**Visit note: wheeled humanoid service robot**

The research group of a company that runs public buildings wants 20 robots a year for its own trials. They will guide visitors, call lifts and push light trolleys. The group opens its machines, changes boards and writes its own software.

**Where it goes**
- Dry indoor floors, doorways 900 mm clear, lift cars 1100 mm wide in which it must turn round.
- Ramps of 1:12 and sills of 13 mm.
- At least 2.5 km/h.
- No taller than 1450 mm. Under 75 kg, the limit of their transport trolley.

**What it does**
- Two arms, each carrying 0.5 kg at full stretch, with hands that hold round handles of 25 to 55 mm.
- Presses lift buttons 20 mm across, 900 to 1200 mm above the floor, with 10 N.
- Talks, listens, and shows a touch screen of 9 inches or more to a standing adult.
- Watches the person following while it drives ahead.

**Power**
- 24 V, 3 hours at an average of 180 W.
- Recharges overnight without anyone plugging it in.
- One person can change the battery without stripping the body.

**Safety**
- Emergency stop on the robot, which no single fault may defeat.
- When stopped or without power, wheels and arms hold still and the robot stays upright. Staff can then push it away.
- It halts when its base touches a person or a wall.
- No cables outside for visitors to catch.

**Money**
Works cost of about EUR 45,000 each. Tooling for the whole programme stays under EUR 20,000.

**Our side**
We have machining, sheet metal, welding, plastics forming, printing, a wood shop, painting and electronics assembly. Regular suppliers cover castings, mouldings, forgings, extrusions, springs, gears and surface treatment.

The designer's answer:

**1. What the building asks of the base**

At 63 kg the robot weighs 618 N. A 1:12 ramp pulls 618/12 = 51 N. Doorway and lift car call for a round base that turns about its own middle, so I put two drive wheels on the centre line, 400 mm apart, inside a ring of 566 mm.

- A two-wheeled balancer would be lighter, but it falls when its brakes close.
- A rigid axle between castors fails on ramps. With castors 190 mm fore and aft, the floor at the foot of a 1:12 ramp drops 190 × sin 2.4° = 8 mm away from the drive wheels.

So the axle is sprung, with 15 mm of travel each way. That also covers the 13 mm sill. Each spring gives 190 N × 98/160 = 116 N at its wheel; with the unsprung weight the wheel bears about 155 N. A cross bar joins both swing arms into one axle, so the pivots take no camber.

The four castors are omni wheels of 125 mm. A swivelling castor of that size needs room for its trail and would sweep outside the ring. A 75 mm one would need a push of 1.16 times its load at the sill, against 0.77 for 125 mm.

**2. Stopping without falling**

Each wheel brake gives 0.12 × 40 = 4.8 N m, together 96 N at the floor. From 3 km/h that stops 63 kg in about 0.23 m on the level. With the centre of mass about 0.46 m up, it asks 96 × 0.46 = 44 N m. The castors bear 618 − 310 = 308 N, which at 190 mm restores 58 N m.

Two loaded arms held forward shift the mass about 35 mm. I therefore set it some 15 mm behind the axle with the arms hanging. This costs up to 12 N m and leaves about 46.

The base plate is 6 mm steel. Its 7.4 kg lies low; aluminium would give 2.5 kg there. Above it the frame is aluminium, for the 75 kg limit.

**3. A frame that can be opened**

A load-carrying shell would save posts, but the group would dismantle the structure to reach a board. Instead, four lower and four upper posts join the base plate, a middle deck and a shoulder deck. The covers carry only the screen and small fittings.

Computer, converter and power board stand on one panel behind a hatch in the back. The opening is 380 mm wide at its foot and 277 mm high.

The battery is two 12 V, 24 Ah modules: 24 × 24 = 576 Wh, or 3.2 h at 180 W. Each weighs 5.5 kg and measures 122 × 180 mm, so it passes the deck's notch, which is 192 mm wide and 155 mm deep. A single pack 244 mm long would not, lying flat. A receiving coil behind the base ring charges at 5 A: 24/5 = 4.8 h before losses.

**4. Arms that reach a button and hide their cables**

Four axes per arm are enough: shoulder pitch, swing, upper-arm roll and elbow. With pitch at 65° and elbow at 61° the tip stands 1177 mm high and 311 mm ahead of the ring.

The swing joint is worst loaded, with the arm straight out sideways. Estimated masses give 2.5 kg at 0.15 m, 1.2 kg at 0.5 m and 0.5 kg at 0.73 m, or 13 N m.

| Joint | Needs | Rated | Motor × ratio | Brake |
|---|---|---|---|---|
| Pitch, swing | 13 N m | 16 | 0.13 × 200 = 26 | 40 |
| Roll | 5 | 6.5 | 0.1 × 100 = 10 | 12 |
| Elbow | 5 | 7 | 0.075 × 150 = 11 | 15 |

Motor figures are before losses. The reducers have crossed roller bearings, which carry the arm directly.

Planetary gearheads are cheaper, but half a degree of play in the shoulder is 7 mm at the tip, 798 mm away, and the button is only 20 mm. Most also have no hole for cables. I use hollow strain wave units, and keep planetary gearheads for wheels and neck, where play matters less. That split serves the cost aim.

Pitch, swing and elbow have a flat motor beside the reducer, on a toothed belt. For the roll this would reach 56 + 18 = 74 mm from the axis of an arm only 38 mm to its face. The roll therefore has a frameless motor round its own shaft.

Pitch and swing share one housing shape. The looms run through tubes that turn with the outputs, 12 mm clear in the shoulder and 9 mm in the roll. Between elbow cover and cuff 22 mm of the hand's lead would lie open, so a folded lid on the forearm fork covers it.

The hand has one hooked finger on a self-locking worm motor, and a 10 mm acetal tip for buttons.

**5. Facing the visitor**

The 10.5 inch screen lies on a chest sloping at 30°, its middle about 850 mm high. An adult with eyes 1600 mm up and half a metre from it looks almost squarely at it.

The head pans 120° each way, so that a side camera can watch a follower. Six cameras look forward through the visor, and one looks out at 45° on each side. The tilt drive gives 1.6 N m, which holds 2.5 kg up to 65 mm off its axis.

**6. Stop and touch**

The stop button has two channels. Each drops one drive relay and one brake relay by itself, and the brakes close without current. A spring-return key frees the wheel brakes for pushing, with current from the battery. A flat one would leave the robot locked where it stands, so a reserve pack of 0.8 Ah on the middle deck then feeds the key.

The base ring floats on four rubber buffers and trips its switches after 2.6 mm head-on. It has 8 mm before it meets the band. Braking from 0.1 m/s takes about 3 mm on the level, so that is the speed from which touch alone can stop the robot. Down a 1:12 ramp the brakes alone take 7 mm, with 5.4 left, so the motors must help; that is to be tested. It may go faster only while its range sensors see 0.6 m of free way.

**7. Making 20 a year**

An injection mould for a front shell 682 mm high could use up the tooling sum, so no piece needs one.

- Body shells, base ring and visor: vacuum formed, with 3° draft; the body parts at its sides.
- Smaller covers, hand and head: sintered PA12, mostly 2.5 to 3 mm thick, without tools.
- Base plate, decks and panel: laser-cut, with small holes from jigs.
- Trays and brackets: 2 mm aluminium sheet, folded; the forearm's cable lid: 1 mm.
- Posts: sawn extrusion, tapped at the ends.
- Shoulder and elbow housings, arm root and forearm fork: milled aluminium. In the housings, the seats of reducer and motor come from one set-up.
- Hubs, cable tubes, roll housing, neck and wrist: turned.
- Bought: motors, reducers, bearings, belts, wheels, battery, computer, screen and sensors.

**8. Assembly and service**

1. Build both wheel drives, screw them to the cross bar and hang the axle under the base plate.
2. Add battery tray, lower posts, then the upper frame with its electronics, and the shoulder deck.
3. Stand the pitch drives and servo boards on the deck, and the pan drive across the pitch drives.
4. Fit body shells, band, base ring, coil and castors.
5. Close the shoulder box; its front lifts off later with head and arms in place.
6. Build each arm outward and thread its looms, with any cover that is in the way taken off again.
7. Fit head, battery and hatch.

**9. Check against the brief**

- Height: met, 1300 mm of 1450. Mass: met, 63 kg of 75.
- Doorway: met, about 822 mm of 900 with the arms hanging 8° out. Lift car: met, turning circle about 830 mm of 1100.
- Speed: met, 3.0 km/h against 2.5, but missed behind a trolley, at 0.1 m/s. That stays open until a sensor sees past the trolley or you agree to the pace. Ramp: met for drive, 51 N against 120 N rated.
- Sill: to be tested. It asks 0.77 × 154 = 119 N with the mass centred, and more when it is not. The motors' peak of 280 N covers that, but the tyres grip only to about 0.6 × 310 = 186 N. The drive wheels climb by grip alone, which takes tan 29.5° = 0.57 of that 0.6; if they slip, they need tyres with more grip.
- Payload: met on estimated masses, by the table above.
- Buttons: height and force met. With pitch at 65°, the elbow lifts the tip from 892 mm at 28° to 1206 at 65°, and 10 N asks 3.4 N m of its 7. Hitting 20 mm to be tested. Handles, trolleys, talking and listening: to be tested.
- Screen: met, 10.5 inches against 9. Watching a follower: to be tested.
- Run time and overnight charge: to be tested; 3.2 h leaves little for ageing cells. Below 540/576 = 94 % of their capacity they miss 3 h, so larger modules are needed. The sending coil isn't in the model yet.
- Battery change: met, but it takes eight hatch screws and two at the battery stop.
- Changing boards: to be tested. The power board's upper screws lie 48 mm above the hatch opening, which may have to grow; converter, vision board and radio need the front shell off.
- Emergency stop under single faults: missed in two, the rest to be tested. Both openers share one contact block, which must monitor itself in case it comes off. With one wheel brake failed, the robot swings round the other wheel on a ramp: each wheel needs a second brake, and the tipping sum redoing.
- Holding still: met for wheels, 96 N against 51 on a ramp, and for arms, by the brakes in the table. Pushing away: met with the release key, with a flat battery too: both wheel brakes take 0.5 A, so the reserve pack lasts 0.8/0.5 = 1.6 h. Staying upright: to be tested, as little or no margin is left before a castor lifts. The wheel springs then relax, and to fall the robot must tip over its front castors, where its weight holds 618 × (0.190 − 0.035 + 0.015) = 105 N m against 44.
- Halting on touch: to be tested at 0.1 m/s down a ramp, and missed above 0.1 m/s, where it depends on the range sensors. Above that speed a safety laser scanner must watch the way ahead and open the relays by itself, from further off than the 0.5 m that braking down a ramp takes; backward, or with a trolley hiding the way, 0.1 m/s is the limit. The scanner's seat in the base and a clear view through the band have still to be worked out.
- No cables outside: missed in one place. The looms lie open on the shoulder yoke for about 40 mm when an arm swings out. A fixed lid on the yoke must cover them, and be tested over the joints' full travel. For that the looms must lie flatter than they still do in the model, as the hanging arm leaves no room for a lid above them. The lid on the forearm fork is to be tested over the elbow's full travel.
- Works cost and tooling: not costed; quotes must settle both before release. Formed shells, sintered covers, shared joints and planetary gearheads serve them.

Other weak spots: the neck has no brakes, so the head may sink without power. Swing, elbow and tilt have no dedicated hard stops. Stops must be added, and a brake or balancing spring for the tilt. Braking down a 1:12 ramp takes about 0.5 m.

The model that follows lacks the scanner, the second wheel brakes, the self-monitoring contact block and the yoke's cable lid. All answer safety points of your brief, so no robot should go among your visitors before they are built in and tested.

design.py (build123d, millimetres) builds the pieces and their assembly, and ends with product, the parts list, where each made piece names the folder of its shop programs. Its other words: bodies: what moves as one, the first standing still; joins: how the copies of a body hold; joints: a tree, each at 0 in the pose drawn; stops: copies that meet at the end of a range; couples: gears, screws, belts and cables; rolls: how it runs on the floor; springs: their two ends; cables: drawn only; order: each copy with the way it comes from, and how far; show: about six seconds of the product at work; along: threaded on before the wire is fixed; yearly: how many are made in a year; spec: the ratings, loads, sizes and flows of such a product; drives: what moves each axis; tools: tool points with their payload; tolerances: datums, sizes and fits that matter, by piece. Part 1 of 5:

FILE: design.py
"""Wheeled humanoid service robot: two wheels, two arms of four axes with a finger each, pan and tilt head. It faces -x."""
import math
from bisect import bisect
from functools import cache
from itertools import accumulate

from build123d import *


POSE = {"Left": {"pitch": 65, "swing": 0, "roll": 0, "elbow": 61}, "Right": {"pitch": 0, "swing": 8, "roll": 0, "elbow": 0}}
HEAD_TURN = 24
RANGE = {"pitch": (-40, 150), "swing": (-3, 120), "roll": (-90, 90), "elbow": (-10, 115), "finger": (0, 80), "pan": (-120, 120), "tilt": (-40, 25)}  # the yoke ends the inward swing, the cuff the elbow's fold

# ---- Base
RING_D, RING_FOOT, RING_KNEE, RING_TOP, RING_TOP_D, RING_DRAFT = 566, 38, 120, 148, 510, 3  # the wall has draft
BAND_D, BAND_T, BAND_FOOT, BAND_TOP, BAND_ANGLES, BAND_GAP = 482, 2, 142, 222, (-63, 0, 63), 0.1
PLATE_Z, PLATE_T = 150, 6
FLOOR_Z = PLATE_Z + PLATE_T
WHEEL_D, WHEEL_W, TRACK, WHEEL_BAY, PLATE_WAYS, WAY_D = 200, 36, 400, (102, 180.5), ((88, 134), (88, -134), (-165, 0)), 32
SWING_Y, SWING_T, PIVOT, STOP_PIN, SWING_RANGE = 170, 15.6, (-160, -52), (52, -8), (-5.5, 5.5)  # from the axle; the wheels go 15 up and 15 down, for a 1:12 ramp and a sill of 13
PIVOT_Z, STOP_PIN_Z = WHEEL_D / 2 + PIVOT[1], WHEEL_D / 2 + STOP_PIN[1]  # a low pivot far ahead turns little of the tyres' pull into lift
PIVOT_D, PIVOT_LONG, PIVOT_IN, PIVOT_BUSH, BUSH_FLANGE, PIN_D, PIN_LONG = 12, 28, 16, (14, 12), (20, 1), 10, 20  # ISO 8734 pin in an ISO 3547 bush; ISO 7379 stop pin
BLOCK_Y, BLOCK_W, BLOCK_T, BLOCK_NOSE, BLOCK_HOLES, BLOCK_DOWELS = 151, 30, 20, 13, (-8, 8), (-5.5, 5.5)  # the bushes' flanges have 0.4 of end play on the two pivot blocks
TIE_X, TIE_W, TIE_T, TIE_HOLES, TIE_DOWELS = -98, 40, 12, (-6.5, 6.5), (-15, 15)
DOWEL, DOWEL_IN, DOWEL_SLIP = (4, 10), 6, 4.05  # ISO 2338 m6 in reamed holes, tight in one piece and free in the other
SPRING_X, SPRING_LEDGE, SPRING_D, SPRING_WIRE, SEAT_T = -62, -22, 20, 2.8, 2
SPRING_FITTED = PLATE_Z - WHEEL_D / 2 - SPRING_LEDGE - 2 * SEAT_T
SPRING_COILS, SPRING_FREE = 15, SPRING_FITTED + 23
GEAR_Y, HUB_D, HUB_NOSE, HUB_PCD, GEAR_PILOT, GEAR_SHAFT = 124, 60, 40, 50, 30, 12
AXLE_D, AXLE_SHOULDER, AXLE_END, KEY, GEAR_KEY = 15, 155.8, 211.5, (5, 186, 206), (4, 5, 23)  # DIN 6885 keys: width, from, to
AXLE_SOCKET, AXLE_KEYWAY, RUN_OUT = (GEAR_Y + 4, GEAR_Y + 26), GEAR_SHAFT / 2 + 1.8, 4.5
HUB_END = SWING_Y + SWING_T / 2
WHEEL_WASHER, WHEEL_WASHER_T = (6.6, 22), 2  # ISO 7094 M6
CASTORS, CASTOR_D, CASTOR_W, CASTOR_SLEEVE, CASTOR_AXLE = (190, 70), 125, 43, (18, 46), (12, 16)  # omni wheels: they have no trail and need no room to swivel
POST_W, POST_T, POST_FLANGE, POST_HOLES = 24, 16, (64, 10), 25
POST_Y, CASTOR_END = CASTORS[1] - CASTOR_SLEEVE[1] / 2 - POST_T / 2, CASTORS[1] + CASTOR_SLEEVE[1] / 2
BUMPER_ANGLES, BUFFER_R, BUFFER_D, BUFFER_H, LUG_T, SWITCH_R, SWITCH_HOLES = (33, 147, 213, 327), 230, 15, 25, 6, 200, (-4.75, 4.75)  # the ring trips at about 30 N
LUG_W = 18  # the leaf still covers its plunger when the ring is pushed right across
COIL_X, COIL_Z, COIL_HOLES, COIL_FOOT = -237, 86, (-20, 20), -222
LOW_X, LOW_Z, LOW_FOOT, LOW_SENSOR, LOW_WINDOW = 218, 182, (202, 16), (22, 18), 20  # a proximity sensor looks through the band ahead, and one astern
BATTERY, BATTERY_SOCKET, STRAP_HOLE, SHEET = (122, 180, 110), (40, 50), 106, 2  # two modules, one behind the other
STRAP_X = (-61, 40)  # a strap over each module, clear of its socket and handle and of the way up to the hatch
STRAP_HOLES = [(x, side * STRAP_HOLE) for x in STRAP_X for side in (1, -1)]
STRAP_H, BATTERY_STOP_X, BATTERY_STOP_HOLES = BATTERY[2] + 0.5, BATTERY[0] + 2, ((144, -50), (144, 50))  # the stop squeezes a foam pad of 3

# ---- Frame and electronics, all
DECK_Z, DECK_T, DECK_D, TOP_T = 380, 5, 430, 8
LOWER_POSTS, UPPER_POSTS = (125, 130), (45, 115, 40)
DECK_TOP, DECK_NOTCH, DECK_WAYS = DECK_Z + DECK_T, (60, 96), ((39, 114), (39, -114))
PANEL_X, PANEL_Z, PANEL_W, PANEL_HOLES = 10, (400, 800), 260, (420, 780)
COMPUTER_Z, COMPUTER_HOLES, POWER_Z, POWER_BOARD = 495, (91, 75), 685, (130, 170)
VISION_Z, VISION_BOARD, CONVERTER_Z, CONVERTER_HOLES, RADIO_Z, RADIO_HOLES, PANEL_WAYS = 500, (160, 120), 640, 60, 740, 35, ((-82, 715), (82, 715))
SERVO_BOARD, BOARD_T, BOARD_EDGE, STANDOFF, SERVO_STACK, WHEEL_BOARD = (100, 64), 1.6, 4, 20, (50, 73), (18, 169)
SERVO_PLUGS = {"bus": (-50, 0), "motor 1": (-31, 32), "encoder 1": (-11, 32), "motor 2": (11, 32), "encoder 2": (31, 32)}  # mouths, on the board's edge
POWER_PLUGS = {"battery": (48, 61), "charger": (40, 24), "converter": (54, 24), "release": (50, 10), "stop": (-57, 64), "key": (-57, 48), "reserve": (-57, 32), "CAN": (-57, 16), "bumper": (-44, 4),
               **{f"bus {k + 1}": (47.5 if k > 3 else -47.5, -11 - 19 * (k % 4)) for k in range(8)}}  # upright
MAIN_FUSE = (26, 61)
FANS, FAN_HOLES = ((26, -45), (26, 45)), ((-25, -25), (25, 25))
RESERVE, RESERVE_AT, RESERVE_HOLES = (56, 92, 34), (-86, -128), (-30, 30)  # feeds the release key when the battery is flat
RESERVE_SCREWS = [(RESERVE_AT[0], RESERVE_AT[1] + y) for y in RESERVE_HOLES]
SENSOR_X, SENSOR_FOOT, SENSOR_Y, SENSOR_Z, SPEAKER_Z, SPEAKER_PCD, KEY_Z = -205, (-175, 50), 72, 480, 450, 62, 502

# ---- Body shells: height, half width, front, back, fullness in front, fullness behind
SKIRT = [(184, 242, 242, 242, 2, 2), (208, 255, 255, 255, 2, 2), (232, 266, 267, 264, 2, 2), (256, 267, 269, 262, 2, 2), (300, 262, 270, 255, 2, 2),
         (376, 248, 266, 239, 2.05, 2), (465, 229, 251, 219, 2.1, 2.1), (541, 212, 236, 197, 2.2, 2.3), (611, 200, 245, 169, 2.5, 2.7),
         (666, 193, 257, 144, 2.8, 3.2), (714, 189, 264, 131, 3, 3.8), (760, 188, 267, 130, 3.2, 4.8), (830, 190, 267, 133, 3.4, 6), (910, 192, 267, 137, 3.4, 6.5)]
WALL, SHELL_DRAFT, HEM_Z, BODY_TOP, SEAM, GLUE = 3, 3, 208, 890, 0.4, 0.1  # each half has draft from the seam
CHEST_SLOPE, CHEST_EDGE, NOTCH = 30, 24, (128, 868)
HATCH = [(-190, 441, 32), (190, 441, 32), (190, 540, 900), (172, 718, 32), (-172, 718, 32), (-190, 540, 900)]
HATCH_SCREWS, HATCH_GAP, FRAME_T, SUNK = [(458, 16), (490, 54), (634, 57), (704, 27)], 0.6, 6, 0.2  # height and angle from the back, each side
RIB_FEET, CHEST_SCREWS, RAIL_SCREWS = (208, 97), (-14, 30), (114, 80)
SEAM_T, SEAM_W, SEAM_Z, SEAM_PINS, SEAM_SCREWS = 6, 18, (232, 862), (245, 380, 760, 850), ((140, 510), (140, 640))
SCREEN, SCREEN_VIEW, BEZEL, BEZEL_X, BEZEL_HOLES = (176, 236, 13), (160, 213), (190, 268, 20), -104, (70, 126)

# ---- Shoulder box
BOX_FRONT, BOX_BACK, BOX_FOOT, BOX_TOP, BOX_HALF, BOX_END, BOX_ROUND = -31, 132, 892, 1056, 200, 10, 55
BOX = [(BOX_FRONT, BOX_FOOT, 0), (BOX_BACK, BOX_FOOT, 0), (BOX_BACK, BOX_TOP, 6), (BOX_FRONT, BOX_TOP, BOX_ROUND)]
SLOTS, SLOT_Z, SLOT_DEPTH, AERIALS = ((-160, -30), (122, 182)), (1010, 1040), 12, (-128, 152)
STOP_Z, MICS, MIC_Z, BOX_FEET, BOX_SCREWS, END_SCREWS = 950, (-120, 0, 120), 990, (121, 182), (-150, 150), ((-22, 44), (30, 44))
BOX_PEGS, END_SPIGOT, RELEASE, GUIDE_Y, GUIDE_HOLES = (-100, 100), 5, (142, 916), 136, ((10, -9), (10, 9))
TOP_Z = BOX_FOOT + TOP_T

# ---- Arm
A1_X, A1_Z, ARM_Y, A2_UP, UPPER_ARM = 27, 953, 266, 56, 266
COVER, COVER_ROUND, THIN = 76, 14, 2.5
YOKE_FOOT, YOKE_RELIEF = -76, -42  # the elbow cover rolls under the foot; below the relief the rim falls away from the arm
YOKE = [(-56, YOKE_FOOT, 45), (54, YOKE_FOOT, 35), (54, -34, 6), (105, -34, 3), (105, 104, 3), (-56, 104, 52)]
YOKE_IN, YOKE_PLATE, YOKE_RIM, CHEEK_FRONT, CHEEK_BACK, CHEEK_FOOT, CHEEK_TOP, CHEEK_OUT, CHEEK_ROUND = 203, (207, 213), 222, 43, 105, -34, 104, 322, 38
YOKE_SCREWS, CAP, CAP_H, CAP_SCREWS = ((-45, -35), (20, 93), (94, 92)), (245, 71, 78, 62), 22, (-17, 17)
YOKE_HOLES, ROOT_TIES = ((-13, 70), (37, 70)), (-24, -15, 14, 23)
CHEEK_SCREWS = ((245, 92), (275, 92))  # under the cap
ROOT_R, ROOT_FRONT, ROOT_FOOT, ROOT_BORE, ROOT_SCREWS, ROOT_GUIDES, ROLL_WAY = 30, -32, 34, 48, ((-27, 0), (28, -11), (28, 11)), (-21, 21), 16.5
ROLL_FOOT_D, ROLL_SCREWS, ROLL_COUPLING, COUPLING_WAY = 82, (27.5, 24.5), (7, 24), 10  # the foot's screws stand in its corners, outside the reducer's flange
ROLL_SEAT, ROLL_TUBE, COVER_TOP, COVER_SEAM = 118, 46, 2, (129, 136)  # below A2
STATOR, STATOR_Z, ROTOR, ROTOR_BEARING, ROTOR_FLATS, BULKHEAD = (40, 25.5, 8), -49, (24.7, 17), (26, 5), 16, (-61, -54)
ROLL_WAIST, ROLL_FOOT, ROLL_BRAKE, ROLL_ENCODER, ROLL_RINGS = 50, 5, (40, 13), 8, (-77.5, -82)  # rings on the rotor and on the output
FLANGE_D, FLANGE_T, LUG_Y, LUG_SCREWS, ELBOW_TIES = 70, 8, 25.5, (100, 114), (83, 16)
FORK_R, FORK_T, FORK_BOSS, FORK_END, SPINE, SPINE_FOOT, SPINE_PIN = 24, 8, 70, 92, (25, 3), 62, 78
LID_X, LID_W, LID_T, LID_HOLES = -51, 42, 1, [(-60, -17), (-60, 17)]  # on the fork; it passes 2 under the elbow cover
CUFF_D, CUFF_Z, CUFF_NOTCH, CUFF_SCREW, SLEEVE_D, SLEEVE_FOOT = 120, (60, 166, 200), 72, (105, 20), 75, 190
COLLAR_D, HAND_D, HAND_Z, TIP = 104, (82, 79), (318, 376, 391, 505), (10, 27)
WRIST_Z, WRIST_T, WRIST_PCD, WRIST_PIN, WRIST_HOLES, WRIST_WAY = 332, 4, 90, 322, ((-12, 12), (12, 12)), (-20, -18)
FINGER_X, FINGER_Z, FINGER_W, FINGER_SLOT, GEAR_X, GEAR_FACE, GEAR_HOLES = 12, 398, 21, (373, 494), 4, -14.5, (10, 9)
FINGER_KNEE, FINGER_REACH, HOOK, HOOK_ANGLE = (21, 81), 98, 29, 60  # from the pivot; the hook closes round things of 20 to 65
PALM_X, PALM_Z, PAD_T, PALM_PAD, FINGER_PAD = 35, (408, 488), 2, (78, 6), (27, 19)

# ---- Drives, all. Hollow strain wave units: the flange seats on z = 0, the output looks up
BIG = {"flange": 80, "thick": 6, "pcd": 71, "screws": 8, "start": 22.5, "body": 62, "depth": 20, "face": 16, "output": 52, "out_pcd": 40, "bore": 16, "tube": 14, "housing": 24}
SMALL = {"flange": 66, "thick": 5, "pcd": 58, "screws": 6, "start": 30, "body": 50, "depth": 18, "face": 14, "output": 42, "out_pcd": 32, "bore": 13, "tube": 11, "housing": 21}
BIG_MOTOR = {"d": 43, "long": 21, "brake": 32, "pcd": 32, "screws": (3, 0), "teeth": 30}
SMALL_MOTOR = {"d": 36, "long": 18, "brake": 28, "pcd": 30, "screws": (4, 45), "teeth": 40}
INPUT_D, RECESS, MOTOR_FLOOR, MOTOR_SHAFT, READER_X, TUBE_HEAD = 26, 1.5, 3, 5, 34, 24
BELT_SLIDE, READER_PEGS, FOOT_DOWELS, COUPLING, FINGER_COUPLING = 0.8, (-4.2, 4.2), ((-15, -12), (22, -12)), (7, 16), (5, 16)
PULLEY_W, PULLEY_GAP, INPUT_TEETH, ARM_BELT, NECK_BELT, NECK_TEETH = 9, 3, 60, 106, 114, (80, 40)  # GT2, 6 wide
FOOT_Y, HOUSING_R, FOOT_HOLES, BRIDGE_HOLES = 53, 41, [(x, z) for x in (-33, 40) for z in (-6, -18)], (-10, 10)
A1_SEAT, A2_SEAT, ELBOW_SEAT, HARNESS_D = 180, 62, 2, 14

# ---- Hard stops of pitch, roll and pan: a screw's head meets a sector about 5 degrees past each end. The servos limit the other axes
PITCH_STOP, PITCH_STOP_T, PITCH_STOP_HELD, PITCH_PIN = (163.5, 306.5), 13, (4, 5, 6), 200
ROLL_STOP, ROLL_STOP_T, ROLL_STOP_HELD, ROLL_PIN = 77, 5, (0, 1, 2), 29.8
PAN_STOP, PAN_STOP_R, PAN_STOP_H, PAN_STOP_SCREWS, PAN_READER = (46.5, 36), (22, 27.5, 45), (7, 24), (33, 15), 40

# ---- Neck and head: height over the tilt axis, half width, front, back, fullness in front, fullness behind
NECK_X, NECK_D, NECK_BORE, NECK_TOP, NECK_PCD, NECK_SPIGOT, TILT_Z = 52, 42, 22, 1100, 32, 26, 1150
BRIDGE_Z, BRIDGE_T, PAN_FOOT, PAN_SPIGOT, PAN_PCD, PAN_BEARING = A1_Z + HOUSING_R, 6, 950, 48, 56, (30, 42, 7)
PAN_TOP, PAN_PULLEY, PAN_SEAT, TILT_PULLEY, BRIDGE_FRONT = BRIDGE_Z + 4, BRIDGE_Z + BRIDGE_T + 4, 34, 4, A1_X - 22
GAP_ROUND, TILT_FORK, TILT_SHAFT, NECK_MOTOR_PCD, CARRIER_Y, CARRIER_T, CARRIER_X, CARRIER_BACK = 5, (16, 23), 8, 36, 44, 8, -78, 52
TILT_SEATS = (TILT_SHAFT + 0.009, TILT_SHAFT - 0.03)  # m5 for the bearings, a slip fit for pulley and arms
CARRIER_SCREWS, NAPE_SCREWS, CAMERA_T, CAMERA_HOLES = (11, 55), (-10, 10), 4, ((-10, -10), (10, 10))
CHIN_SCREW, VISOR_PEGS, PAN_RING = -60, ((88, 9), (195, 9)), BRIDGE_Z + BRIDGE_T + PAN_STOP_H[1] + 13
EYES, CAMERAS, HOOD_D, HOOD_END = ((-30, 33), (30, 33)), ((-45, 75), (-15, 75), (15, 75), (45, 75)), 23, -131
HEAD = [(-80, 82, 135, 65, 3.5, 3.5), (-30, 91, 135, 76, 3.5, 3.5), (8, 96, 135, 83, 3.5, 3.5), (22, 97, 135, 94, 3.5, 3.5), (36, 98, 135, 105, 3.5, 3.5), (76, 100, 135, 112, 3.5, 3.5), (130, 100, 135, 120, 3.5, 3.5)]
JAW, JAW_EDGE = ((-150, 42), (-32, -56), (66, -64)), 14
BROW = [(-113, -90, 0), (140, -90, 0), (140, 110, 0), (10, 123, 400), (-99, 118, 42)]
SCOOP, NECK_SLOT = (-48, 0, 88, 71, 107), (-58, 38, 50)
SCOOP_SEAT = 7  # a corner at 45 degrees, from which the side camera looks out
VISOR = [(-120, -80, 0), (125, -80, 0), (125, 116, 0), (25, 153, 260), (-117, 139, 68)]
VISOR_CHIN, VISOR_SLOPE, VISOR_HALF, VISOR_EDGE, VISOR_T = (-120, 0), 26, 83, 44, 2


# ---- Ways of building that many pieces share
UP, DOWN, BACK, FRONT, RIGHT, LEFT = (0, 0, 1), (0, 0, -1), (1, 0, 0), (-1, 0, 0), (0, 1, 0), (0, -1, 0)
ON, UNDER = (Align.CENTER, Align.CENTER, Align.MIN), (Align.CENTER, Align.CENTER, Align.MAX)
CUT = Mode.SUBTRACT
PITCH = {2: 0.4, 3: 0.5, 4: 0.7, 5: 0.8, 6: 1, 8: 1.25}
CLEAR = {2: 2.4, 3: 3.4, 4: 4.5, 5: 5.5, 6: 6.6, 8: 9}


def sin(angle):
    return math.sin(math.radians(angle))


def cos(angle):
    return math.cos(math.radians(angle))


def spot(x=0, y=0, z=0, out=UP, along=None):
    """A place whose z points out of a face."""
    return Location(Plane((x, y, z), x_dir=along or (RIGHT if abs(tuple(out)[0]) > 0.99 else Vector(BACK) - Vector(out) * tuple(out)[0]), z_dir=out))


def spots(points, z, out=UP):
    return [spot(x, y, z, out) for x, y in points]


def circle(d, count, start=0, x=0):
    return [(x + d / 2 * cos(start + k * 360 / count), d / 2 * sin(start + k * 360 / count)) for k in range(count)]


def corners(a, b, x=0, y=0):
    return [(x + i * a, y + j * b) for i in (-1, 1) for j in (-1, 1)]


def rod(d, z0, z1, x=0, y=0, mode=Mode.ADD):
    with Locations((x, y, z0)):
        Cylinder(d / 2, z1 - z0, align=ON, mode=mode)


def slab(x0, x1, y0, y1, z0, z1, mode=Mode.ADD):
    with Locations(((x0 + x1) / 2, (y0 + y1) / 2, (z0 + z1) / 2)):
        Box(abs(x1 - x0), abs(y1 - y0), abs(z1 - z0), mode=mode)


def bosses(places, d, height):
    with Locations(*places):
        Cylinder(d / 2, height, align=UNDER)


def drill(places, d, depth):
    with Locations(*places):
        Cylinder(d / 2, depth, align=UNDER, mode=CUT)


def tap(places, d, depth):
    """Blind threads: the core drill runs three pitches further."""
    drill(places, d, depth)
    drill(places, d - PITCH[d], depth + 3 * PITCH[d])


def mouths(part, d):
    """The rims of the holes of that diameter."""
    return [e for e in part.edges().filter_by(GeomType.CIRCLE) if abs(e.radius - d / 2) < 0.001]


def slots(places, depth):
    """For the M3 of a motor, which slides along their x to tension its belt."""
    for place in places:
        with BuildSketch(Plane(place)) as slot:
            SlotCenterToCenter(2 * BELT_SLIDE, CLEAR[3])
        extrude(slot.sketch, -depth, mode=CUT)


def outline(points, plane=Plane.XY):
    """A face from corners (x, y) or (x, y, radius)."""
    with BuildSketch(plane) as sketch:
        with BuildLine():
            Polyline(*(p[:2] for p in points), close=True)
        make_face()
        for x, y, radius in (p for p in points if len(p) > 2 and p[2]):
            fillet(sketch.vertices().sort_by_distance((x, y, 0))[0], radius)
    return sketch.sketch


def prism(points, plane, start, end, mode=Mode.ADD):
    extrude(outline(points, plane.offset(start)), end - start, dir=plane.z_dir, mode=mode)


def oblong(x0, x1, y0, y1, radius):
    return [(x0, y0, radius), (x1, y0, radius), (x1, y1, radius), (x0, y1, radius)]


def inset(points, by):
    """The corners of an anticlockwise outline, moved inward."""
    moved = []
    for before, p, after in zip(points[-1:] + points, points, points[1:] + points[:1]):
        a, b = (Vector(*p[:2]) - Vector(*before[:2])).normalized(), (Vector(*after[:2]) - Vector(*p[:2])).normalized()
        q = Vector(*p[:2]) + Vector(UP).cross(a + b) * (by / (1 + a.dot(b)))
        moved.append((q.X, q.Y, max(p[2] - by * math.copysign(1, a.cross(b).Z), 0) if len(p) > 2 and p[2] else 0))
    return moved


def turn(points, mode=Mode.ADD):
    """Revolves corners (diameter, z) or (diameter, z, chamfer) about z."""
    plain, line = [Vector(p[0] / 2, p[1]) for p in points], []
    for k, p in enumerate(points):
        sides = (plain[k - 1], plain[(k + 1) % len(plain)])
        line += [plain[k] + (q - plain[k]).normalized() * p[2] for q in sides] if len(p) > 2 else [plain[k]]
    revolve(outline([(q.X, q.Y) for q in line], Plane.XZ), Axis.Z, mode=mode)


def sector(r0, r1, half, z0, z1):
    """Part of a ring, half degrees to each side of x."""
    revolve(outline(oblong(r0, r1, z0, z1, 0), Plane.XZ.rotated((0, 0, -half))), Axis.Z, 2 * half)


def folded(line, width, thickness):
    """Sheet folded along a line (x, z) that runs on its underside; the inner radius is one thickness."""
    points, far = [Vector(*p) for p in line], []
    ways = [(b - a).normalized() for a, b in zip(points, points[1:])]
    near = [(*line[0], 0), *((*p, thickness * (2 if a.cross(b).Z > 0 else 1)) for p, a, b in zip(line[1:], ways, ways[1:])), (*line[-1], 0)]
    for p, a, b, (_, _, radius) in zip(points, ways[:1] + ways, ways + ways[-1:], near):
        q = p + Vector(UP).cross(a + b) * (thickness / (1 + a.dot(b)))
        far.append((q.X, q.Y, radius and 3 * thickness - radius))
    prism(near + far[::-1], Plane.XZ, -width / 2, width / 2)


def blend(rows, z):
    """The sizes at height z, on curves that pass through the rows and never overshoot them."""
    rates = [[(v - u) / (b[0] - a[0]) for u, v in zip(a, b)] for a, b in zip(rows, rows[1:])]
    slopes = [rates[0], *([2 * p * q / (p + q) if p * q > 0 else 0 for p, q in zip(a, b)] for a, b in zip(rates, rates[1:])), rates[-1]]
    k = min(max(bisect([row[0] for row in rows], z) - 1, 0), len(rows) - 2)
    h = rows[k + 1][0] - rows[k][0]
    t = (z - rows[k][0]) / h
    return [(1 + 2 * t) * (1 - t) ** 2 * a + t * (1 - t) ** 2 * h * p + t * t * (3 - 2 * t) * b + t * t * (t - 1) * h * q for a, b, p, q in zip(rows[k], rows[k + 1], slopes[k], slopes[k + 1])]


def skin(rows, z, angle, draft=0, wall=0):
    """A point of a sculpted body, at height z and an angle from its back, moved inward by wall; and the normal there."""
    def point(row, turned):
        depth, full = (row[3], row[5]) if cos(turned) >= 0 else (row[2], row[4])
        reach = (abs(cos(turned)) ** full + abs(sin(turned)) ** full) ** (-1 / full)
        x = depth * reach * cos(turned)
        return Vector(x, (row[1] - abs(x) * sin(draft)) * reach * sin(turned), row[0])
    height = z
    for _ in range(3 if wall else 1):
        row = blend(rows, height)
        normal = (point(row, angle + 0.01) - point(row, angle - 0.01)).cross(point(blend(rows, height + 1), angle) - point(blend(rows, height - 1), angle)).normalized()
        height = z + wall * normal.Z
    inner = point(row, angle) - normal * wall
    return Vector(inner.X, inner.Y, z), normal


def sculpted(rows, count, wall=0, side=0, draft=0):
    """A smooth solid through rows (z, half width, front, back, fullness in front, fullness behind). A side, 1 or -1, is the rear or front half, run on past its parting."""
    sections = []
    for k in range(count + 1):
        z = rows[0][0] + (rows[-1][0] - rows[0][0]) * k / count
        if side:
            points = [skin(rows, z, (1 - side) * 90 + 4.4 * n, draft, wall)[0] for n in range(-20, 21)]
            past = [Vector(-side * (14 + wall), p.Y + math.copysign((14 + wall + abs(p.X)) * sin(draft), p.Y), z) for p in (points[0], points[-1])]
            curve = Edge.make_spline([past[0], *points, past[1]], parameters=list(range(43)))
            sections.append(Wire([curve, Edge.make_line(past[1], past[0])]))
        else:
            sections.append(Wire([Edge.make_spline([skin(rows, z, 180 + 7.5 * n, 0, wall)[0] for n in range(48)], periodic=True, parameters=list(range(49)))]))
    return Solid.make_loft(sections)


# ---- Base and frame
def axle_holes():
    return circle(HUB_PCD, 4, 45)


def board_holes(size):
    """At the corners, and halfway up a tall board."""
    x, y = size[0] / 2 - BOARD_EDGE, size[1] / 2 - BOARD_EDGE
    return corners(x, y) + [(-x, 0), (x, 0)] * (size[1] > 150)


def bumper_places():
    return [Rot(0, 0, angle) for angle in BUMPER_ANGLES]


def band_screws():
    return [Rot(0, 0, angle) * spot(BAND_D / 2, 0, PLATE_Z + PLATE_T / 2, BACK) for angle in BAND_ANGLES]


def block_screws(x):
    return [(x + dx, side * BLOCK_Y) for side in (1, -1) for dx in BLOCK_HOLES]


def block_dowels():
    return spots([(x, 0) for x in BLOCK_DOWELS], PLATE_Z)


def plate_dowels():
    return spots([(PIVOT[0], side * BLOCK_Y + dy) for side in (1, -1) for dy in BLOCK_DOWELS], FLOOR_Z)


def castor_screws(end):
    return corners(POST_HOLES, POST_Y, end * CASTORS[0])


def make_base_plate():
    """Carries the wheel drives, castors, battery and frame."""
    with BuildPart() as plate:
        rod(BAND_D, PLATE_Z, FLOOR_Z)
        for side in (1, -1):
            prism(oblong(-WHEEL_BAY[0], WHEEL_BAY[0], side * WHEEL_BAY[1], side * BAND_D, 6), Plane.XY, PLATE_Z, FLOOR_Z, CUT)
        drill(plate_dowels(), DOWEL_SLIP, PLATE_T)
        screws = {8: corners(*LOWER_POSTS), 5: block_screws(PIVOT[0]) + block_screws(STOP_PIN[0]), 4: corners(*RIB_FEET)}
        for size, points in screws.items():
            drill(spots(points, FLOOR_Z), CLEAR[size], PLATE_T)
        drill([p * spot(BUFFER_R, 0, FLOOR_Z) for p in bumper_places()], CLEAR[4], PLATE_T)
        drill([p * spot(SWITCH_R, y, FLOOR_Z) for p in bumper_places() for y in SWITCH_HOLES], 2, PLATE_T)
        drill(spots([*STRAP_HOLES, *BATTERY_STOP_HOLES, *corners(*LOW_FOOT)] + [(SPRING_X, side * SWING_Y) for side in (1, -1)] + [(COIL_FOOT, y) for y in COIL_HOLES], FLOOR_Z), 4, PLATE_T)
        drill(spots(castor_screws(-1) + castor_screws(1), FLOOR_Z), 6, PLATE_T)
        drill(spots(PLATE_WAYS, FLOOR_Z), WAY_D, PLATE_T)  # cable ways
        tap([Rot(0, 0, half) * p for half in (0, 180) for p in band_screws()], 3, 8)
    return plate.part


def hanger(pin_z):
    """A block that hangs under the base plate, to a pin at that height."""
    foot = pin_z - BLOCK_NOSE
    return [(-BLOCK_W / 2, foot, 8), (BLOCK_W / 2, foot, 8), (BLOCK_W / 2, PLATE_Z), (-BLOCK_W / 2, PLATE_Z)]


def make_pivot_block():
    """The pivot pin stands in its reamed hole, whose wall takes the bending."""
    with BuildPart() as block:
        prism(hanger(PIVOT_Z), Plane.YZ, -BLOCK_T / 2, BLOCK_T / 2)
        drill([spot(BLOCK_T / 2, 0, PIVOT_Z, BACK)], PIVOT_D, BLOCK_T)
        chamfer(mouths(block, PIVOT_D), 0.3)
        drill([spot(z=PIVOT_Z - BLOCK_NOSE, out=DOWN)], 3, BLOCK_NOSE)
        tap(spots([(0, y) for y in BLOCK_HOLES], PLATE_Z), 5, 12)
        drill(block_dowels(), DOWEL[0], DOWEL_IN + 1)
    return block.part


def make_stop_block():
    """Holds the stop pin of a swing arm."""
    with BuildPart() as block:
        prism(hanger(STOP_PIN_Z), Plane.XZ, -BLOCK_T / 2, BLOCK_T / 2)
        drill([spot(0, BLOCK_T / 2, STOP_PIN_Z, RIGHT)], 8, BLOCK_T)
        tap(spots([(x, 0) for x in BLOCK_HOLES], PLATE_Z), 5, 12)
    return block.part


def ledge_places(offsets, y=0, z=SPRING_LEDGE):
    """Where the cross bar lies on a swing arm."""
    return spots([(TIE_X + x, y) for x in offsets], z)


def make_swing_arm():
    """Carries a wheel hub."""
    (x, z), tail = PIVOT, STOP_PIN[0] + 17
    with BuildPart() as arm:
        prism([(x - BLOCK_NOSE, z - BLOCK_NOSE, 12), (x + 10, z - BLOCK_NOSE, 20), (x + 40, z + 2, 30), (tail, -41, 12), (tail, 20, 12), (8, 33, 30), (-36, 33, 30), (-36, SPRING_LEDGE, 7),
               (TIE_X - TIE_W / 2 - 6, SPRING_LEDGE, 12), (x + 6, z + BLOCK_NOSE, 20), (x - BLOCK_NOSE, z + BLOCK_NOSE, 12)], Plane.XZ, -SWING_T / 2, SWING_T / 2)
        with BuildSketch(Plane.XZ):
            Circle(HUB_NOSE / 2)
            with Locations(*axle_holes()):
                Circle(CLEAR[5] / 2)
            with Locations(PIVOT):
                Circle(PIVOT_BUSH[0] / 2)
            stop = [Vector(PIVOT) + (Vector(STOP_PIN) - Vector(PIVOT)).rotate(Axis.Z, a) for a in (SWING_RANGE[0] + 0.1, 0, SWING_RANGE[1] - 0.1)]
            SlotArc(Edge.make_three_point_arc(*stop), PIN_D + 0.8)  # the stop pin limits the travel both ways
        extrude(amount=SWING_T, both=True, mode=CUT)
        tap([spot(SPRING_X, 0, SPRING_LEDGE)], 4, 10)
        tap(ledge_places(TIE_HOLES), 6, 15)
        drill(ledge_places(TIE_DOWELS), DOWEL[0], DOWEL_IN + 1)
    return arm.part


def bar_places(offsets):
    return [p for side in (1, -1) for p in ledge_places(offsets, side * SWING_Y, TIE_T)]


def make_cross_bar():
    """Makes one axle of both swing arms, so that the whole track resists a sideways lean and the pivots bear no camber."""
    with BuildPart() as bar:
        slab(TIE_X - TIE_W / 2, TIE_X + TIE_W / 2, -HUB_END, HUB_END, 0, TIE_T)
        drill(bar_places(TIE_HOLES), CLEAR[6], TIE_T)
        drill(bar_places(TIE_DOWELS), DOWEL_SLIP, TIE_T)
    return bar.part


def make_spring_seat():
    """Centres an end of the wheel spring."""
    with BuildPart() as seat:
        peg = SPRING_D - 2 * SPRING_WIRE - 0.5
        turn([(CLEAR[4], 0), (SPRING_D, 0, 0.3), (SPRING_D, SEAT_T), (peg, SEAT_T), (peg, 10, 1), (CLEAR[4], 10)])
    return seat.part


def make_wheel_spring():
    with BuildPart() as spring:
        rod(SPRING_D, 0, SPRING_FITTED)
        rod(SPRING_D - 2 * SPRING_WIRE, 0, SPRING_FITTED, mode=CUT)
    return spring.part


def make_wheel_hub():
    """Joins the gear motor to the swing arm, and holds the axle bearings."""
    with BuildPart() as hub:
        seat = HUB_END - SWING_T
        turn([(GEAR_PILOT, GEAR_Y, 0.5), (HUB_D, GEAR_Y, 0.5), (HUB_D, seat, 0.5), (HUB_NOSE - 0.04, seat), (HUB_NOSE - 0.04, HUB_END - 0.2, 0.5),
              (35, HUB_END - 0.2, 0.5), (35, AXLE_SHOULDER), (GEAR_PILOT, AXLE_SHOULDER)])  # two 6202
        drill(spots(axle_holes(), seat), CLEAR[5], seat - GEAR_Y)
    return hub.part


def make_bearing_retainer():
    """Keeps the outer rings in the hub."""
    with BuildPart() as ring:
        rod(HUB_D + 2, 0, SHEET)
        rod(31, 0, SHEET, mode=CUT)
        drill(spots(axle_holes(), SHEET), CLEAR[5], SHEET)
    return ring.part


def make_wheel_axle():
    """Takes the gearbox's keyed shaft in its bore, and drives the wheel by a key."""
    with BuildPart() as axle:
        start, end = AXLE_SOCKET
        turn([(0, end), (GEAR_SHAFT, end), (GEAR_SHAFT, start, 0.5), (21, start, 0.5), (21, AXLE_SHOULDER), (AXLE_D, AXLE_SHOULDER), (AXLE_D, AXLE_END, 0.5), (0, AXLE_END)])
        tap([spot(z=AXLE_END)], 6, 14)
        slab(0, AXLE_KEYWAY, -GEAR_KEY[0] / 2, GEAR_KEY[0] / 2, start, end - RUN_OUT / 2, CUT)
        drill([spot(10.5, 0, end - RUN_OUT / 2 - 0.2, BACK)], RUN_OUT, 7)  # the slotting tool runs out here
        with BuildSketch(Plane.YZ.offset(AXLE_D / 2 - 3)):  # DIN 6885 keyway
            with Locations((0, (KEY[1] + KEY[2]) / 2)):
                SlotOverall(KEY[2] - KEY[1], KEY[0], rotation=90)
        extrude(amount=4, mode=CUT)
    return axle.part


def make_castor_post():
    """Two of them hang a castor axle under the base plate."""
    (wide, thick), foot = POST_FLANGE, CASTOR_D / 2 - POST_W / 2
    half = [(POST_W / 2, foot, 11), (POST_W / 2, PLATE_Z - thick, 7), (wide / 2, PLATE_Z - thick, 0), (wide / 2, PLATE_Z, 0)]
    with BuildPart() as post:
        prism(half + [(-x, z, r) for x, z, r in half[::-1]], Plane.XZ, -POST_T / 2, POST_T / 2)
        drill([spot(0, POST_T / 2, CASTOR_D / 2, RIGHT)], CASTOR_AXLE[0], POST_T)
        chamfer(mouths(post, CASTOR_AXLE[0]), 0.3)
        drill(spots([(-POST_HOLES, 0), (POST_HOLES, 0)], PLATE_Z), CLEAR[6], thick)
    return post.part


def make_castor_axle():
    """A screw in each end clamps a wheel's sleeve and a post against its shoulder."""
    seat, middle, shoulder, end = CASTOR_AXLE[0] - 0.04, CASTOR_AXLE[1], POST_Y - POST_T / 2, CASTOR_END - 0.5
    with BuildPart() as axle:
        turn([(0, -end), (seat, -end, 0.5), (seat, -shoulder), (middle, -shoulder), (middle, shoulder), (seat, shoulder), (seat, end, 0.5), (0, end)])
        tap([spot(z=end), spot(z=-end, out=DOWN)], 6, 14)
    return axle.part


def ring_line(wall=0, past=0):
    """The ring's section, from its foot to its top, and past them for the forming tool."""
    knee = RING_D / 2 - (RING_KNEE - RING_FOOT) * sin(RING_DRAFT)
    run = (knee - RING_TOP_D / 2) / (RING_TOP - RING_KNEE)
    points = [(0, RING_FOOT - past - wall), (RING_D / 2 + (past + wall) * sin(RING_DRAFT), RING_FOOT - past - wall), (knee, RING_KNEE, 10), (RING_TOP_D / 2 - run * (past + wall), RING_TOP + past + wall), (0, RING_TOP + past + wall)]
    moved = inset(points, wall)
    return [(0, moved[0][1]), *moved[1:4], (0, moved[4][1])]


def make_base_ring():
    with BuildPart() as ring:
        revolve(outline(ring_line(), Plane.XZ), Axis.Z)
        revolve(outline(ring_line(WALL, 1), Plane.XZ), Axis.Z, mode=CUT)
    return ring.part


def make_bumper_lug():
    """Bonded into the base ring, which floats on four rubber buffers."""
    with BuildPart() as lug:
        top, leaf, root, tip = PLATE_Z - BUFFER_H, SWITCH_R + 8.2, PLATE_Z - 42, PLATE_Z - 1.5
        slab(leaf + 6, RING_D, -LUG_W / 2, LUG_W / 2, top - LUG_T, top)
        # A leaf presses the switch after 2.2 of travel, and bends on until the ring meets the band at 8
        prism([(leaf, root - 5, 2), (leaf + 11, root - 5, 2), (leaf + 11, top), (leaf + 6, top), (leaf + 6, root, 1.5), (leaf + 2, root, 1.5), (leaf + 2, tip), (leaf, tip)], Plane.XZ, -LUG_W / 2, LUG_W / 2)
        slab(RING_D / 2 - 12, RING_D, -25, 25, top - 40, top)
        prism([(BUFFER_R + 8, top - LUG_T), (RING_D / 2 - 11, top - 36), (RING_D / 2 - 11, top - LUG_T)], Plane.XZ, -3, 3)
        revolve(outline(ring_line(WALL + GLUE), Plane.XZ), Axis.Z, mode=Mode.INTERSECT)
        drill([spot(BUFFER_R, 0, top)], CLEAR[4], LUG_T)
    return lug.part


def make_band():
    with BuildPart() as band:
        with Locations(Location((0, 0, BAND_FOOT), (0, 0, BAND_GAP - 90))):
            add(Solid.make_cylinder(BAND_D / 2 + BAND_T, BAND_TOP - BAND_FOOT, angle=180 - 2 * BAND_GAP))
        rod(BAND_D, BAND_FOOT, BAND_TOP, mode=CUT)
        drill([p * Pos(0, 0, BAND_T + 1) for p in band_screws()], 4, BAND_T + 2)
        drill([spot(BAND_D / 2 + BAND_T + 1, 0, LOW_Z, BACK)], LOW_WINDOW, BAND_T + 2)
    return band.part


COIL_BRACKET = [(COIL_X + SHEET, COIL_Z - 20), (COIL_X + SHEET, PLATE_Z - SHEET), (COIL_FOOT + 12, PLATE_Z - SHEET)]
TRAY = [(-BATTERY[0] - SHEET, 30), (-BATTERY[0] - SHEET, 0), (BATTERY_STOP_X + 34, 0)]
BATTERY_STOP = [(BATTERY_STOP_X, 36), (BATTERY_STOP_X, 0), (BATTERY_STOP_X + 32, 0)]
STRAP = [(-STRAP_HOLE - 8, 0), (-BATTERY[1] / 2 - 0.5, 0), (-BATTERY[1] / 2 - 0.5, STRAP_H), (BATTERY[1] / 2 + 0.5, STRAP_H), (BATTERY[1] / 2 + 0.5, 0), (STRAP_HOLE + 8, 0)]
SENSOR_BRACKET = [(SENSOR_X, KEY_Z + 20), (SENSOR_X, DECK_TOP), (SENSOR_FOOT[0] + 12, DECK_TOP)]
LOW_BRACKET = [(LOW_FOOT[0] - 8, FLOOR_Z), (LOW_X, FLOOR_Z), (LOW_X, LOW_Z + 17)]
HAND_BRACKET = [(GEAR_FACE, FINGER_Z + 16), (GEAR_FACE, WRIST_Z + WRIST_T), (19, WRIST_Z + WRIST_T)]


def make_coil_bracket():
    """Hangs the charging coil behind the base ring."""
    with BuildPart() as bracket:
        folded(COIL_BRACKET, 2 * COIL_HOLES[1] + 16, SHEET)
        drill(spots([(COIL_FOOT, y) for y in COIL_HOLES], PLATE_Z), CLEAR[4], SHEET)
        drill([spot(COIL_X + SHEET, y, COIL_Z, BACK) for y in COIL_HOLES], CLEAR[4], SHEET)
    return bracket.part


def low_feet(z):
    return spots(corners(*LOW_FOOT)[2:], z)


def make_proximity_bracket():
    """Holds a proximity sensor behind the band."""
    with BuildPart() as bracket:
        folded(LOW_BRACKET, 2 * LOW_FOOT[1] + 14, SHEET)
        drill(low_feet(FLOOR_Z + SHEET), CLEAR[4], SHEET)
        drill([spot(LOW_X, 0, LOW_Z, BACK)], 18.5, SHEET)
    return bracket.part


def make_battery_tray():
    """The modules slide along it to its lip."""
    with BuildPart() as tray:
        folded(TRAY, 2 * STRAP_HOLE + 16, SHEET)
        drill(spots([*STRAP_HOLES, *BATTERY_STOP_HOLES], SHEET), CLEAR[5], SHEET)
    return tray.part


def make_battery_stop():
    """Shuts the modules in."""
    with BuildPart() as stop:
        folded(BATTERY_STOP, BATTERY[1] - 10, SHEET)
        drill(spots(BATTERY_STOP_HOLES, SHEET), CLEAR[4], SHEET)
    return stop.part


def make_battery_strap():
    """A hoop under which the modules slide."""
    with BuildPart() as strap:
        folded(STRAP, 30, SHEET)
        drill(spots([(-STRAP_HOLE, 0), (STRAP_HOLE, 0)], SHEET), CLEAR[5], SHEET)
    return strap.part


def post_section():
    """A 30 x 30 extrusion with four slots of 8."""
    side = [(15, -14), (15, -4.1), (12.8, -4.1), (12.8, -8.25), (10.2, -8.25), (6, -4.05), (6, 4.05), (10.2, 8.25), (12.8, 8.25), (12.8, 4.1), (15, 4.1), (15, 14)]
    return [(round(x * cos(a) - y * sin(a), 2), round(x * sin(a) + y * cos(a), 2)) for a in (0, 90, 180, 270) for x, y in side]


def post(length):
    """Tapped M8 at both ends."""
    with BuildPart() as bar:
        prism(post_section(), Plane.XY, 0, length)
        rod(6.8, 0, length, mode=CUT)
        drill([spot(z=length), spot(out=DOWN)], 8, 18)
    return bar.part


def make_lower_post():
    return post(DECK_Z - FLOOR_Z)


def make_upper_post():
    return post(BOX_FOOT - DECK_TOP)


def fan_screws():
    return [(x + dx, y + dy) for x, y in FANS for dx, dy in FAN_HOLES]


def make_middle_deck():
    """Ties the lower posts to the upper ones, and carries the wheels' servo boards."""
    with BuildPart() as deck:
        rod(DECK_D, DECK_Z, DECK_TOP)
        prism(oblong(-130, -12, -75, 75, 12), Plane.XY, DECK_Z, DECK_TOP, CUT)  # cables and air
        prism(oblong(DECK_NOTCH[0], DECK_D, -DECK_NOTCH[1], DECK_NOTCH[1], 6), Plane.XY, DECK_Z, DECK_TOP, CUT)  # the battery modules come up here to the hatch
        drill(spots(corners(*LOWER_POSTS) + corners(*UPPER_POSTS), DECK_TOP), CLEAR[8], DECK_T)
        drill(spots(FANS, DECK_TOP), 56, DECK_T)
        drill(spots(DECK_WAYS, DECK_TOP), WAY_D, DECK_T)
        drill(spots(RESERVE_SCREWS, DECK_TOP), CLEAR[4], DECK_T)
        drill(spots(fan_screws() + [(SENSOR_FOOT[0], side * SENSOR_FOOT[1]) for side in (1, -1)], DECK_TOP), 4, DECK_T)
        drill(spots([(WHEEL_BOARD[0] + x, side * WHEEL_BOARD[1] + y) for side in (1, -1) for x, y in board_holes(SERVO_BOARD)], DECK_TOP), 3, DECK_T)
    return deck.part


def panel_holes():
    """Across and up the panel: for the posts, for boxes screwed through it, for the computer's flange, and for the boards' standoffs."""
    posts = [(side * UPPER_POSTS[1], z) for side in (1, -1) for z in PANEL_HOLES]
    boxes = [(side * y, z) for y, z in ((CONVERTER_HOLES, CONVERTER_Z), (RADIO_HOLES, RADIO_Z)) for side in (1, -1)]
    boards = [(y, z + dz) for size, z in ((POWER_BOARD, POWER_Z), (VISION_BOARD, VISION_Z)) for y, dz in board_holes(size)]
    return posts, boxes, corners(*COMPUTER_HOLES, 0, COMPUTER_Z), boards


def make_electronics_panel():
    """Carries the computer, converter, radio and two boards."""
    with BuildPart() as panel:
        prism(oblong(-PANEL_W / 2, PANEL_W / 2, *PANEL_Z, 6), Plane.XY, 0, 3)
        for points, d in zip(panel_holes(), (CLEAR[5], CLEAR[4], 4, 3)):
            drill(spots(points, 3), d, 3)
        drill(spots(PANEL_WAYS, 3), WAY_D, 3)  # cable ways
    return panel.part


def sensor_places():
    return [spot(SENSOR_X, side * SENSOR_Y, SENSOR_Z, FRONT) for side in (1, -1)]


def make_sensor_bracket():
    """Holds the ultrasonic sensors and the speaker behind the front shell."""
    with BuildPart() as bracket:
        folded(SENSOR_BRACKET, 2 * SENSOR_Y + 40, SHEET)
        drill(spots([(SENSOR_FOOT[0], side * SENSOR_FOOT[1]) for side in (1, -1)], DECK_TOP + SHEET), CLEAR[4], SHEET)
        drill(sensor_places(), 18.5, SHEET)
        drill([spot(SENSOR_X, 0, KEY_Z, FRONT)], 19.5, SHEET)
        drill([spot(SENSOR_X, 0, SPEAKER_Z, FRONT)], 50, SHEET)
        drill([spot(SENSOR_X, y, SPEAKER_Z + z, FRONT) for y, z in circle(SPEAKER_PCD, 4, 45)], CLEAR[3], SHEET)
    return bracket.part


def deck_dowels():
    return spots([(A1_X + x, side * (A1_SEAT + z)) for side in (1, -1) for x, z in FOOT_DOWELS], TOP_Z)


def make_shoulder_deck():
    """Carries both pitch drives and the stacks of servo boards."""
    with BuildPart() as deck:
        prism(oblong(BOX_FRONT + WALL, BOX_BACK - WALL - 0.5, BOX_END - BOX_HALF + 0.5, BOX_HALF - BOX_END - 0.5, 2), Plane.XY, BOX_FOOT, TOP_Z)
        prism(oblong(10, 94, -32, 32, 12), Plane.XY, BOX_FOOT, TOP_Z, CUT)  # the trunks come up here
        drill(spots(corners(*UPPER_POSTS), TOP_Z), CLEAR[8], TOP_T)
        for side in (1, -1):
            drill(spots([(A1_X + x, side * (A1_SEAT + z)) for x, z in FOOT_HOLES] + [(x, side * y) for x, y in (CHEST_SCREWS, RAIL_SCREWS)], TOP_Z), CLEAR[4], TOP_T)
            drill([spot(BOX_FEET[0], side * BOX_FEET[1], TOP_Z)], CLEAR[3], TOP_T)
            drill(spots([(SERVO_STACK[0] + x, side * SERVO_STACK[1] + y) for x, y in board_holes(SERVO_BOARD)], TOP_Z), 3, TOP_T)
            drill(spots([(A1_X + y, side * (GUIDE_Y - x)) for x, y in GUIDE_HOLES], TOP_Z), 3, TOP_T)
        drill(deck_dowels(), DOWEL_SLIP, TOP_T)
        tap([spot(BOX_FRONT + WALL, y, BOX_FOOT + TOP_T / 2, FRONT) for y in BOX_SCREWS], 3, 8)
    return deck.part


LOOM_GUIDE = [(0, A1_Z - TOP_Z + 14), (0, 0), (16, 0)]


def make_loom_guide():
    """Its grommet holds an arm's cables in the middle of the turning shoulder tube."""
    with BuildPart() as guide:
        folded(LOOM_GUIDE, 28, SHEET)
        drill(spots(GUIDE_HOLES, SHEET), CLEAR[3], SHEET)
        drill([spot(SHEET, 0, A1_Z - TOP_Z, BACK)], HARNESS_D, SHEET)
    return guide.part


# ---- Body shells
CHEST = Plane((BOX_FRONT, 0, BODY_TOP), x_dir=(cos(CHEST_SLOPE), 0, sin(CHEST_SLOPE)), z_dir=(-sin(CHEST_SLOPE), 0, cos(CHEST_SLOPE)))
BEZEL_PLACE = Location(CHEST) * Pos(BEZEL_X, 0, 0)


@cache
def skirt(side, wall=0):
    return sculpted(SKIRT, 72, wall, side, SHELL_DRAFT)


@cache
def chest(wall=0):
    with BuildPart() as half:
        add(skirt(-1, wall))
        split(bisect_by=CHEST.offset(-wall), keep=Keep.BOTTOM)
        slope = half.faces().filter_by(CHEST)[0]
        fillet(slope.edges().sort_by(SortBy.LENGTH)[-1], CHEST_EDGE - wall)
    return half.part


def shell_holes():
    """Across, height and size of the holes in the front: ultrasonic sensors, the key switch and the speaker's grille."""
    grille = [(0, 0), *circle(20, 6), *circle(40, 12)]
    return [(side * SENSOR_Y, SENSOR_Z, 22) for side in (1, -1)] + [(0, KEY_Z, 22)] + [(y, SPEAKER_Z + z, 5) for y, z in grille]


def make_front_shell():
    with BuildPart() as shell:
        add(chest())
        add(chest(WALL), mode=CUT)
        slab(-RING_D, -SEAM, -RING_D, RING_D, HEM_Z, BODY_TOP, Mode.INTERSECT)
        with BuildSketch(Plane.YZ.offset(SENSOR_X)):
            for y, z, d in shell_holes():
                with Locations((y, z)):
                    Circle(d / 2)
        extrude(amount=-100, mode=CUT)
        drill([BEZEL_PLACE * p for p in spots(corners(*BEZEL_HOLES), 1)], CLEAR[4], WALL + 2)
        drill([BEZEL_PLACE * spot(z=1)], 20, WALL + 2)
    return shell.part


NOTCH_LINE = oblong(-NOTCH[0], NOTCH[0], NOTCH[1], BODY_TOP + 20, 6)

def make_rear_shell():
    with BuildPart() as shell:
        add(skirt(1))
        add(skirt(1, WALL), mode=CUT)
        slab(SEAM, RING_D, -RING_D, RING_D, HEM_Z, BODY_TOP, Mode.INTERSECT)
        prism(HATCH, Plane.YZ, 10, RING_D, CUT)
        prism(NOTCH_LINE, Plane.YZ, 10, RING_D, CUT)
    return shell.part


def hatch_screws(sides=(1, -1)):
    found = [skin(SKIRT, z, side * angle, SHELL_DRAFT) for side in sides for z, angle in HATCH_SCREWS]
    return [spot(*point, out=normal) for point, normal in found]


def make_hatch():
    with BuildPart() as hatch:
        add(skirt(1))
        add(skirt(1, WALL), mode=CUT)
        prism(inset(HATCH, HATCH_GAP), Plane.YZ, 10, RING_D, Mode.INTERSECT)
        countersunk(hatch_screws(), WALL)
    return hatch.part


@cache
def make_right_hatch_frame():
    """Bonded inside the rear shell."""
    with BuildPart() as frame:
        add(skirt(1, WALL + GLUE))
        add(skirt(1, WALL + FRAME_T), mode=CUT)
        foot, top = HATCH[1][1] - 14, HATCH[3][1] + 14
        prism([(94, foot), (RING_D, foot), (RING_D, top), (50, top), (50, HATCH[2][1])], Plane.XZ, -RING_D, -0.5, Mode.INTERSECT)
        prism(inset(HATCH, 26), Plane.YZ, 10, RING_D, CUT)
        drill([p * Pos(0, 0, 1 - WALL) for p in hatch_screws((1,))], 4, FRAME_T + 2)
    return frame.part


def mirrored(shape):
    with BuildPart() as other:
        add(shape.mirror(Plane.XZ))
    return other.part


def make_left_hatch_frame():
    return mirrored(make_right_hatch_frame())


def hem_rib(side):
    """Bonded inside the hem."""
    with BuildPart() as rib:
        slab(side * (RIB_FEET[0] - 10), side * RING_D, -RIB_FEET[1] - 12, RIB_FEET[1] + 12, BAND_TOP + 4, BAND_TOP + 36)
        rod(BAND_D + 24, BAND_TOP + 12, BAND_TOP + 36, mode=CUT)
        add(skirt(side, WALL + GLUE), mode=Mode.INTERSECT)
        for y in (-RIB_FEET[1], RIB_FEET[1]):
            rod(16, FLOOR_Z, BAND_TOP + 6, side * RIB_FEET[0], y)
            drill([spot(side * RIB_FEET[0], y, FLOOR_Z, DOWN)], 5, 8)
    return rib.part


def make_front_hem_rib():
    return hem_rib(-1)


def make_rear_hem_rib():
    return hem_rib(1)


def seam_edge(z, inside=0):
    """Across and up: the shell's inner face beside the seam, or so far inside it."""
    return skin(SKIRT, z, 90, SHELL_DRAFT, WALL + 2 * GLUE)[0].Y - SEAM_T * sin(SHELL_DRAFT) - inside, z


def seam_pins():
    return [(round(y), z) for y, z in (seam_edge(z, SEAM_W / 2) for z in SEAM_PINS)]


def make_seam_rib():
    """Bonded along each edge of both shells. Pins keep the halves flush."""
    heights = range(SEAM_Z[0], SEAM_Z[1] + 1, 15)
    with BuildPart() as rib:
        with BuildSketch():
            with BuildLine():
                for inside in (0, SEAM_W):
                    for k in range(0, len(heights) - 1, 2):
                        ThreePointArc(*(seam_edge(z, inside) for z in heights[k:k + 3]))
                for z in SEAM_Z:
                    Line(seam_edge(z), seam_edge(z, SEAM_W))
            make_face()
        extrude(amount=SEAM_T)
        for _, z in SEAM_SCREWS:
            tip = UPPER_POSTS[1] + 15.5
            prism([(tip, z - 11, 5), seam_edge(z - 22, SEAM_W / 2), seam_edge(z + 22, SEAM_W / 2), (tip, z + 11, 5)], Plane.XY, 0, SEAM_T)
        drill(spots(SEAM_SCREWS, SEAM_T), 5, SEAM_T)
        drill(spots(seam_pins(), SEAM_T), DOWEL[0] + 0.1, SEAM_T)
    return rib.part


def make_chest_rib():
    """Bonded under the chest's upper edge, and screwed to the shoulder deck."""
    with BuildPart() as rib:
        slab(BOX_FRONT - 36, CHEST_SCREWS[0] + 8, -45, 45, BODY_TOP - 29, BOX_FOOT)
        split(bisect_by=CHEST.offset(-WALL - GLUE), keep=Keep.BOTTOM)
        slab(CHEST_SCREWS[0] - 7, CHEST_SCREWS[0] + 8, -45, 45, BODY_TOP - 29, BOX_FOOT)
        drill(spots([(CHEST_SCREWS[0], side * CHEST_SCREWS[1]) for side in (1, -1)], BOX_FOOT), 5, 10)
    return rib.part
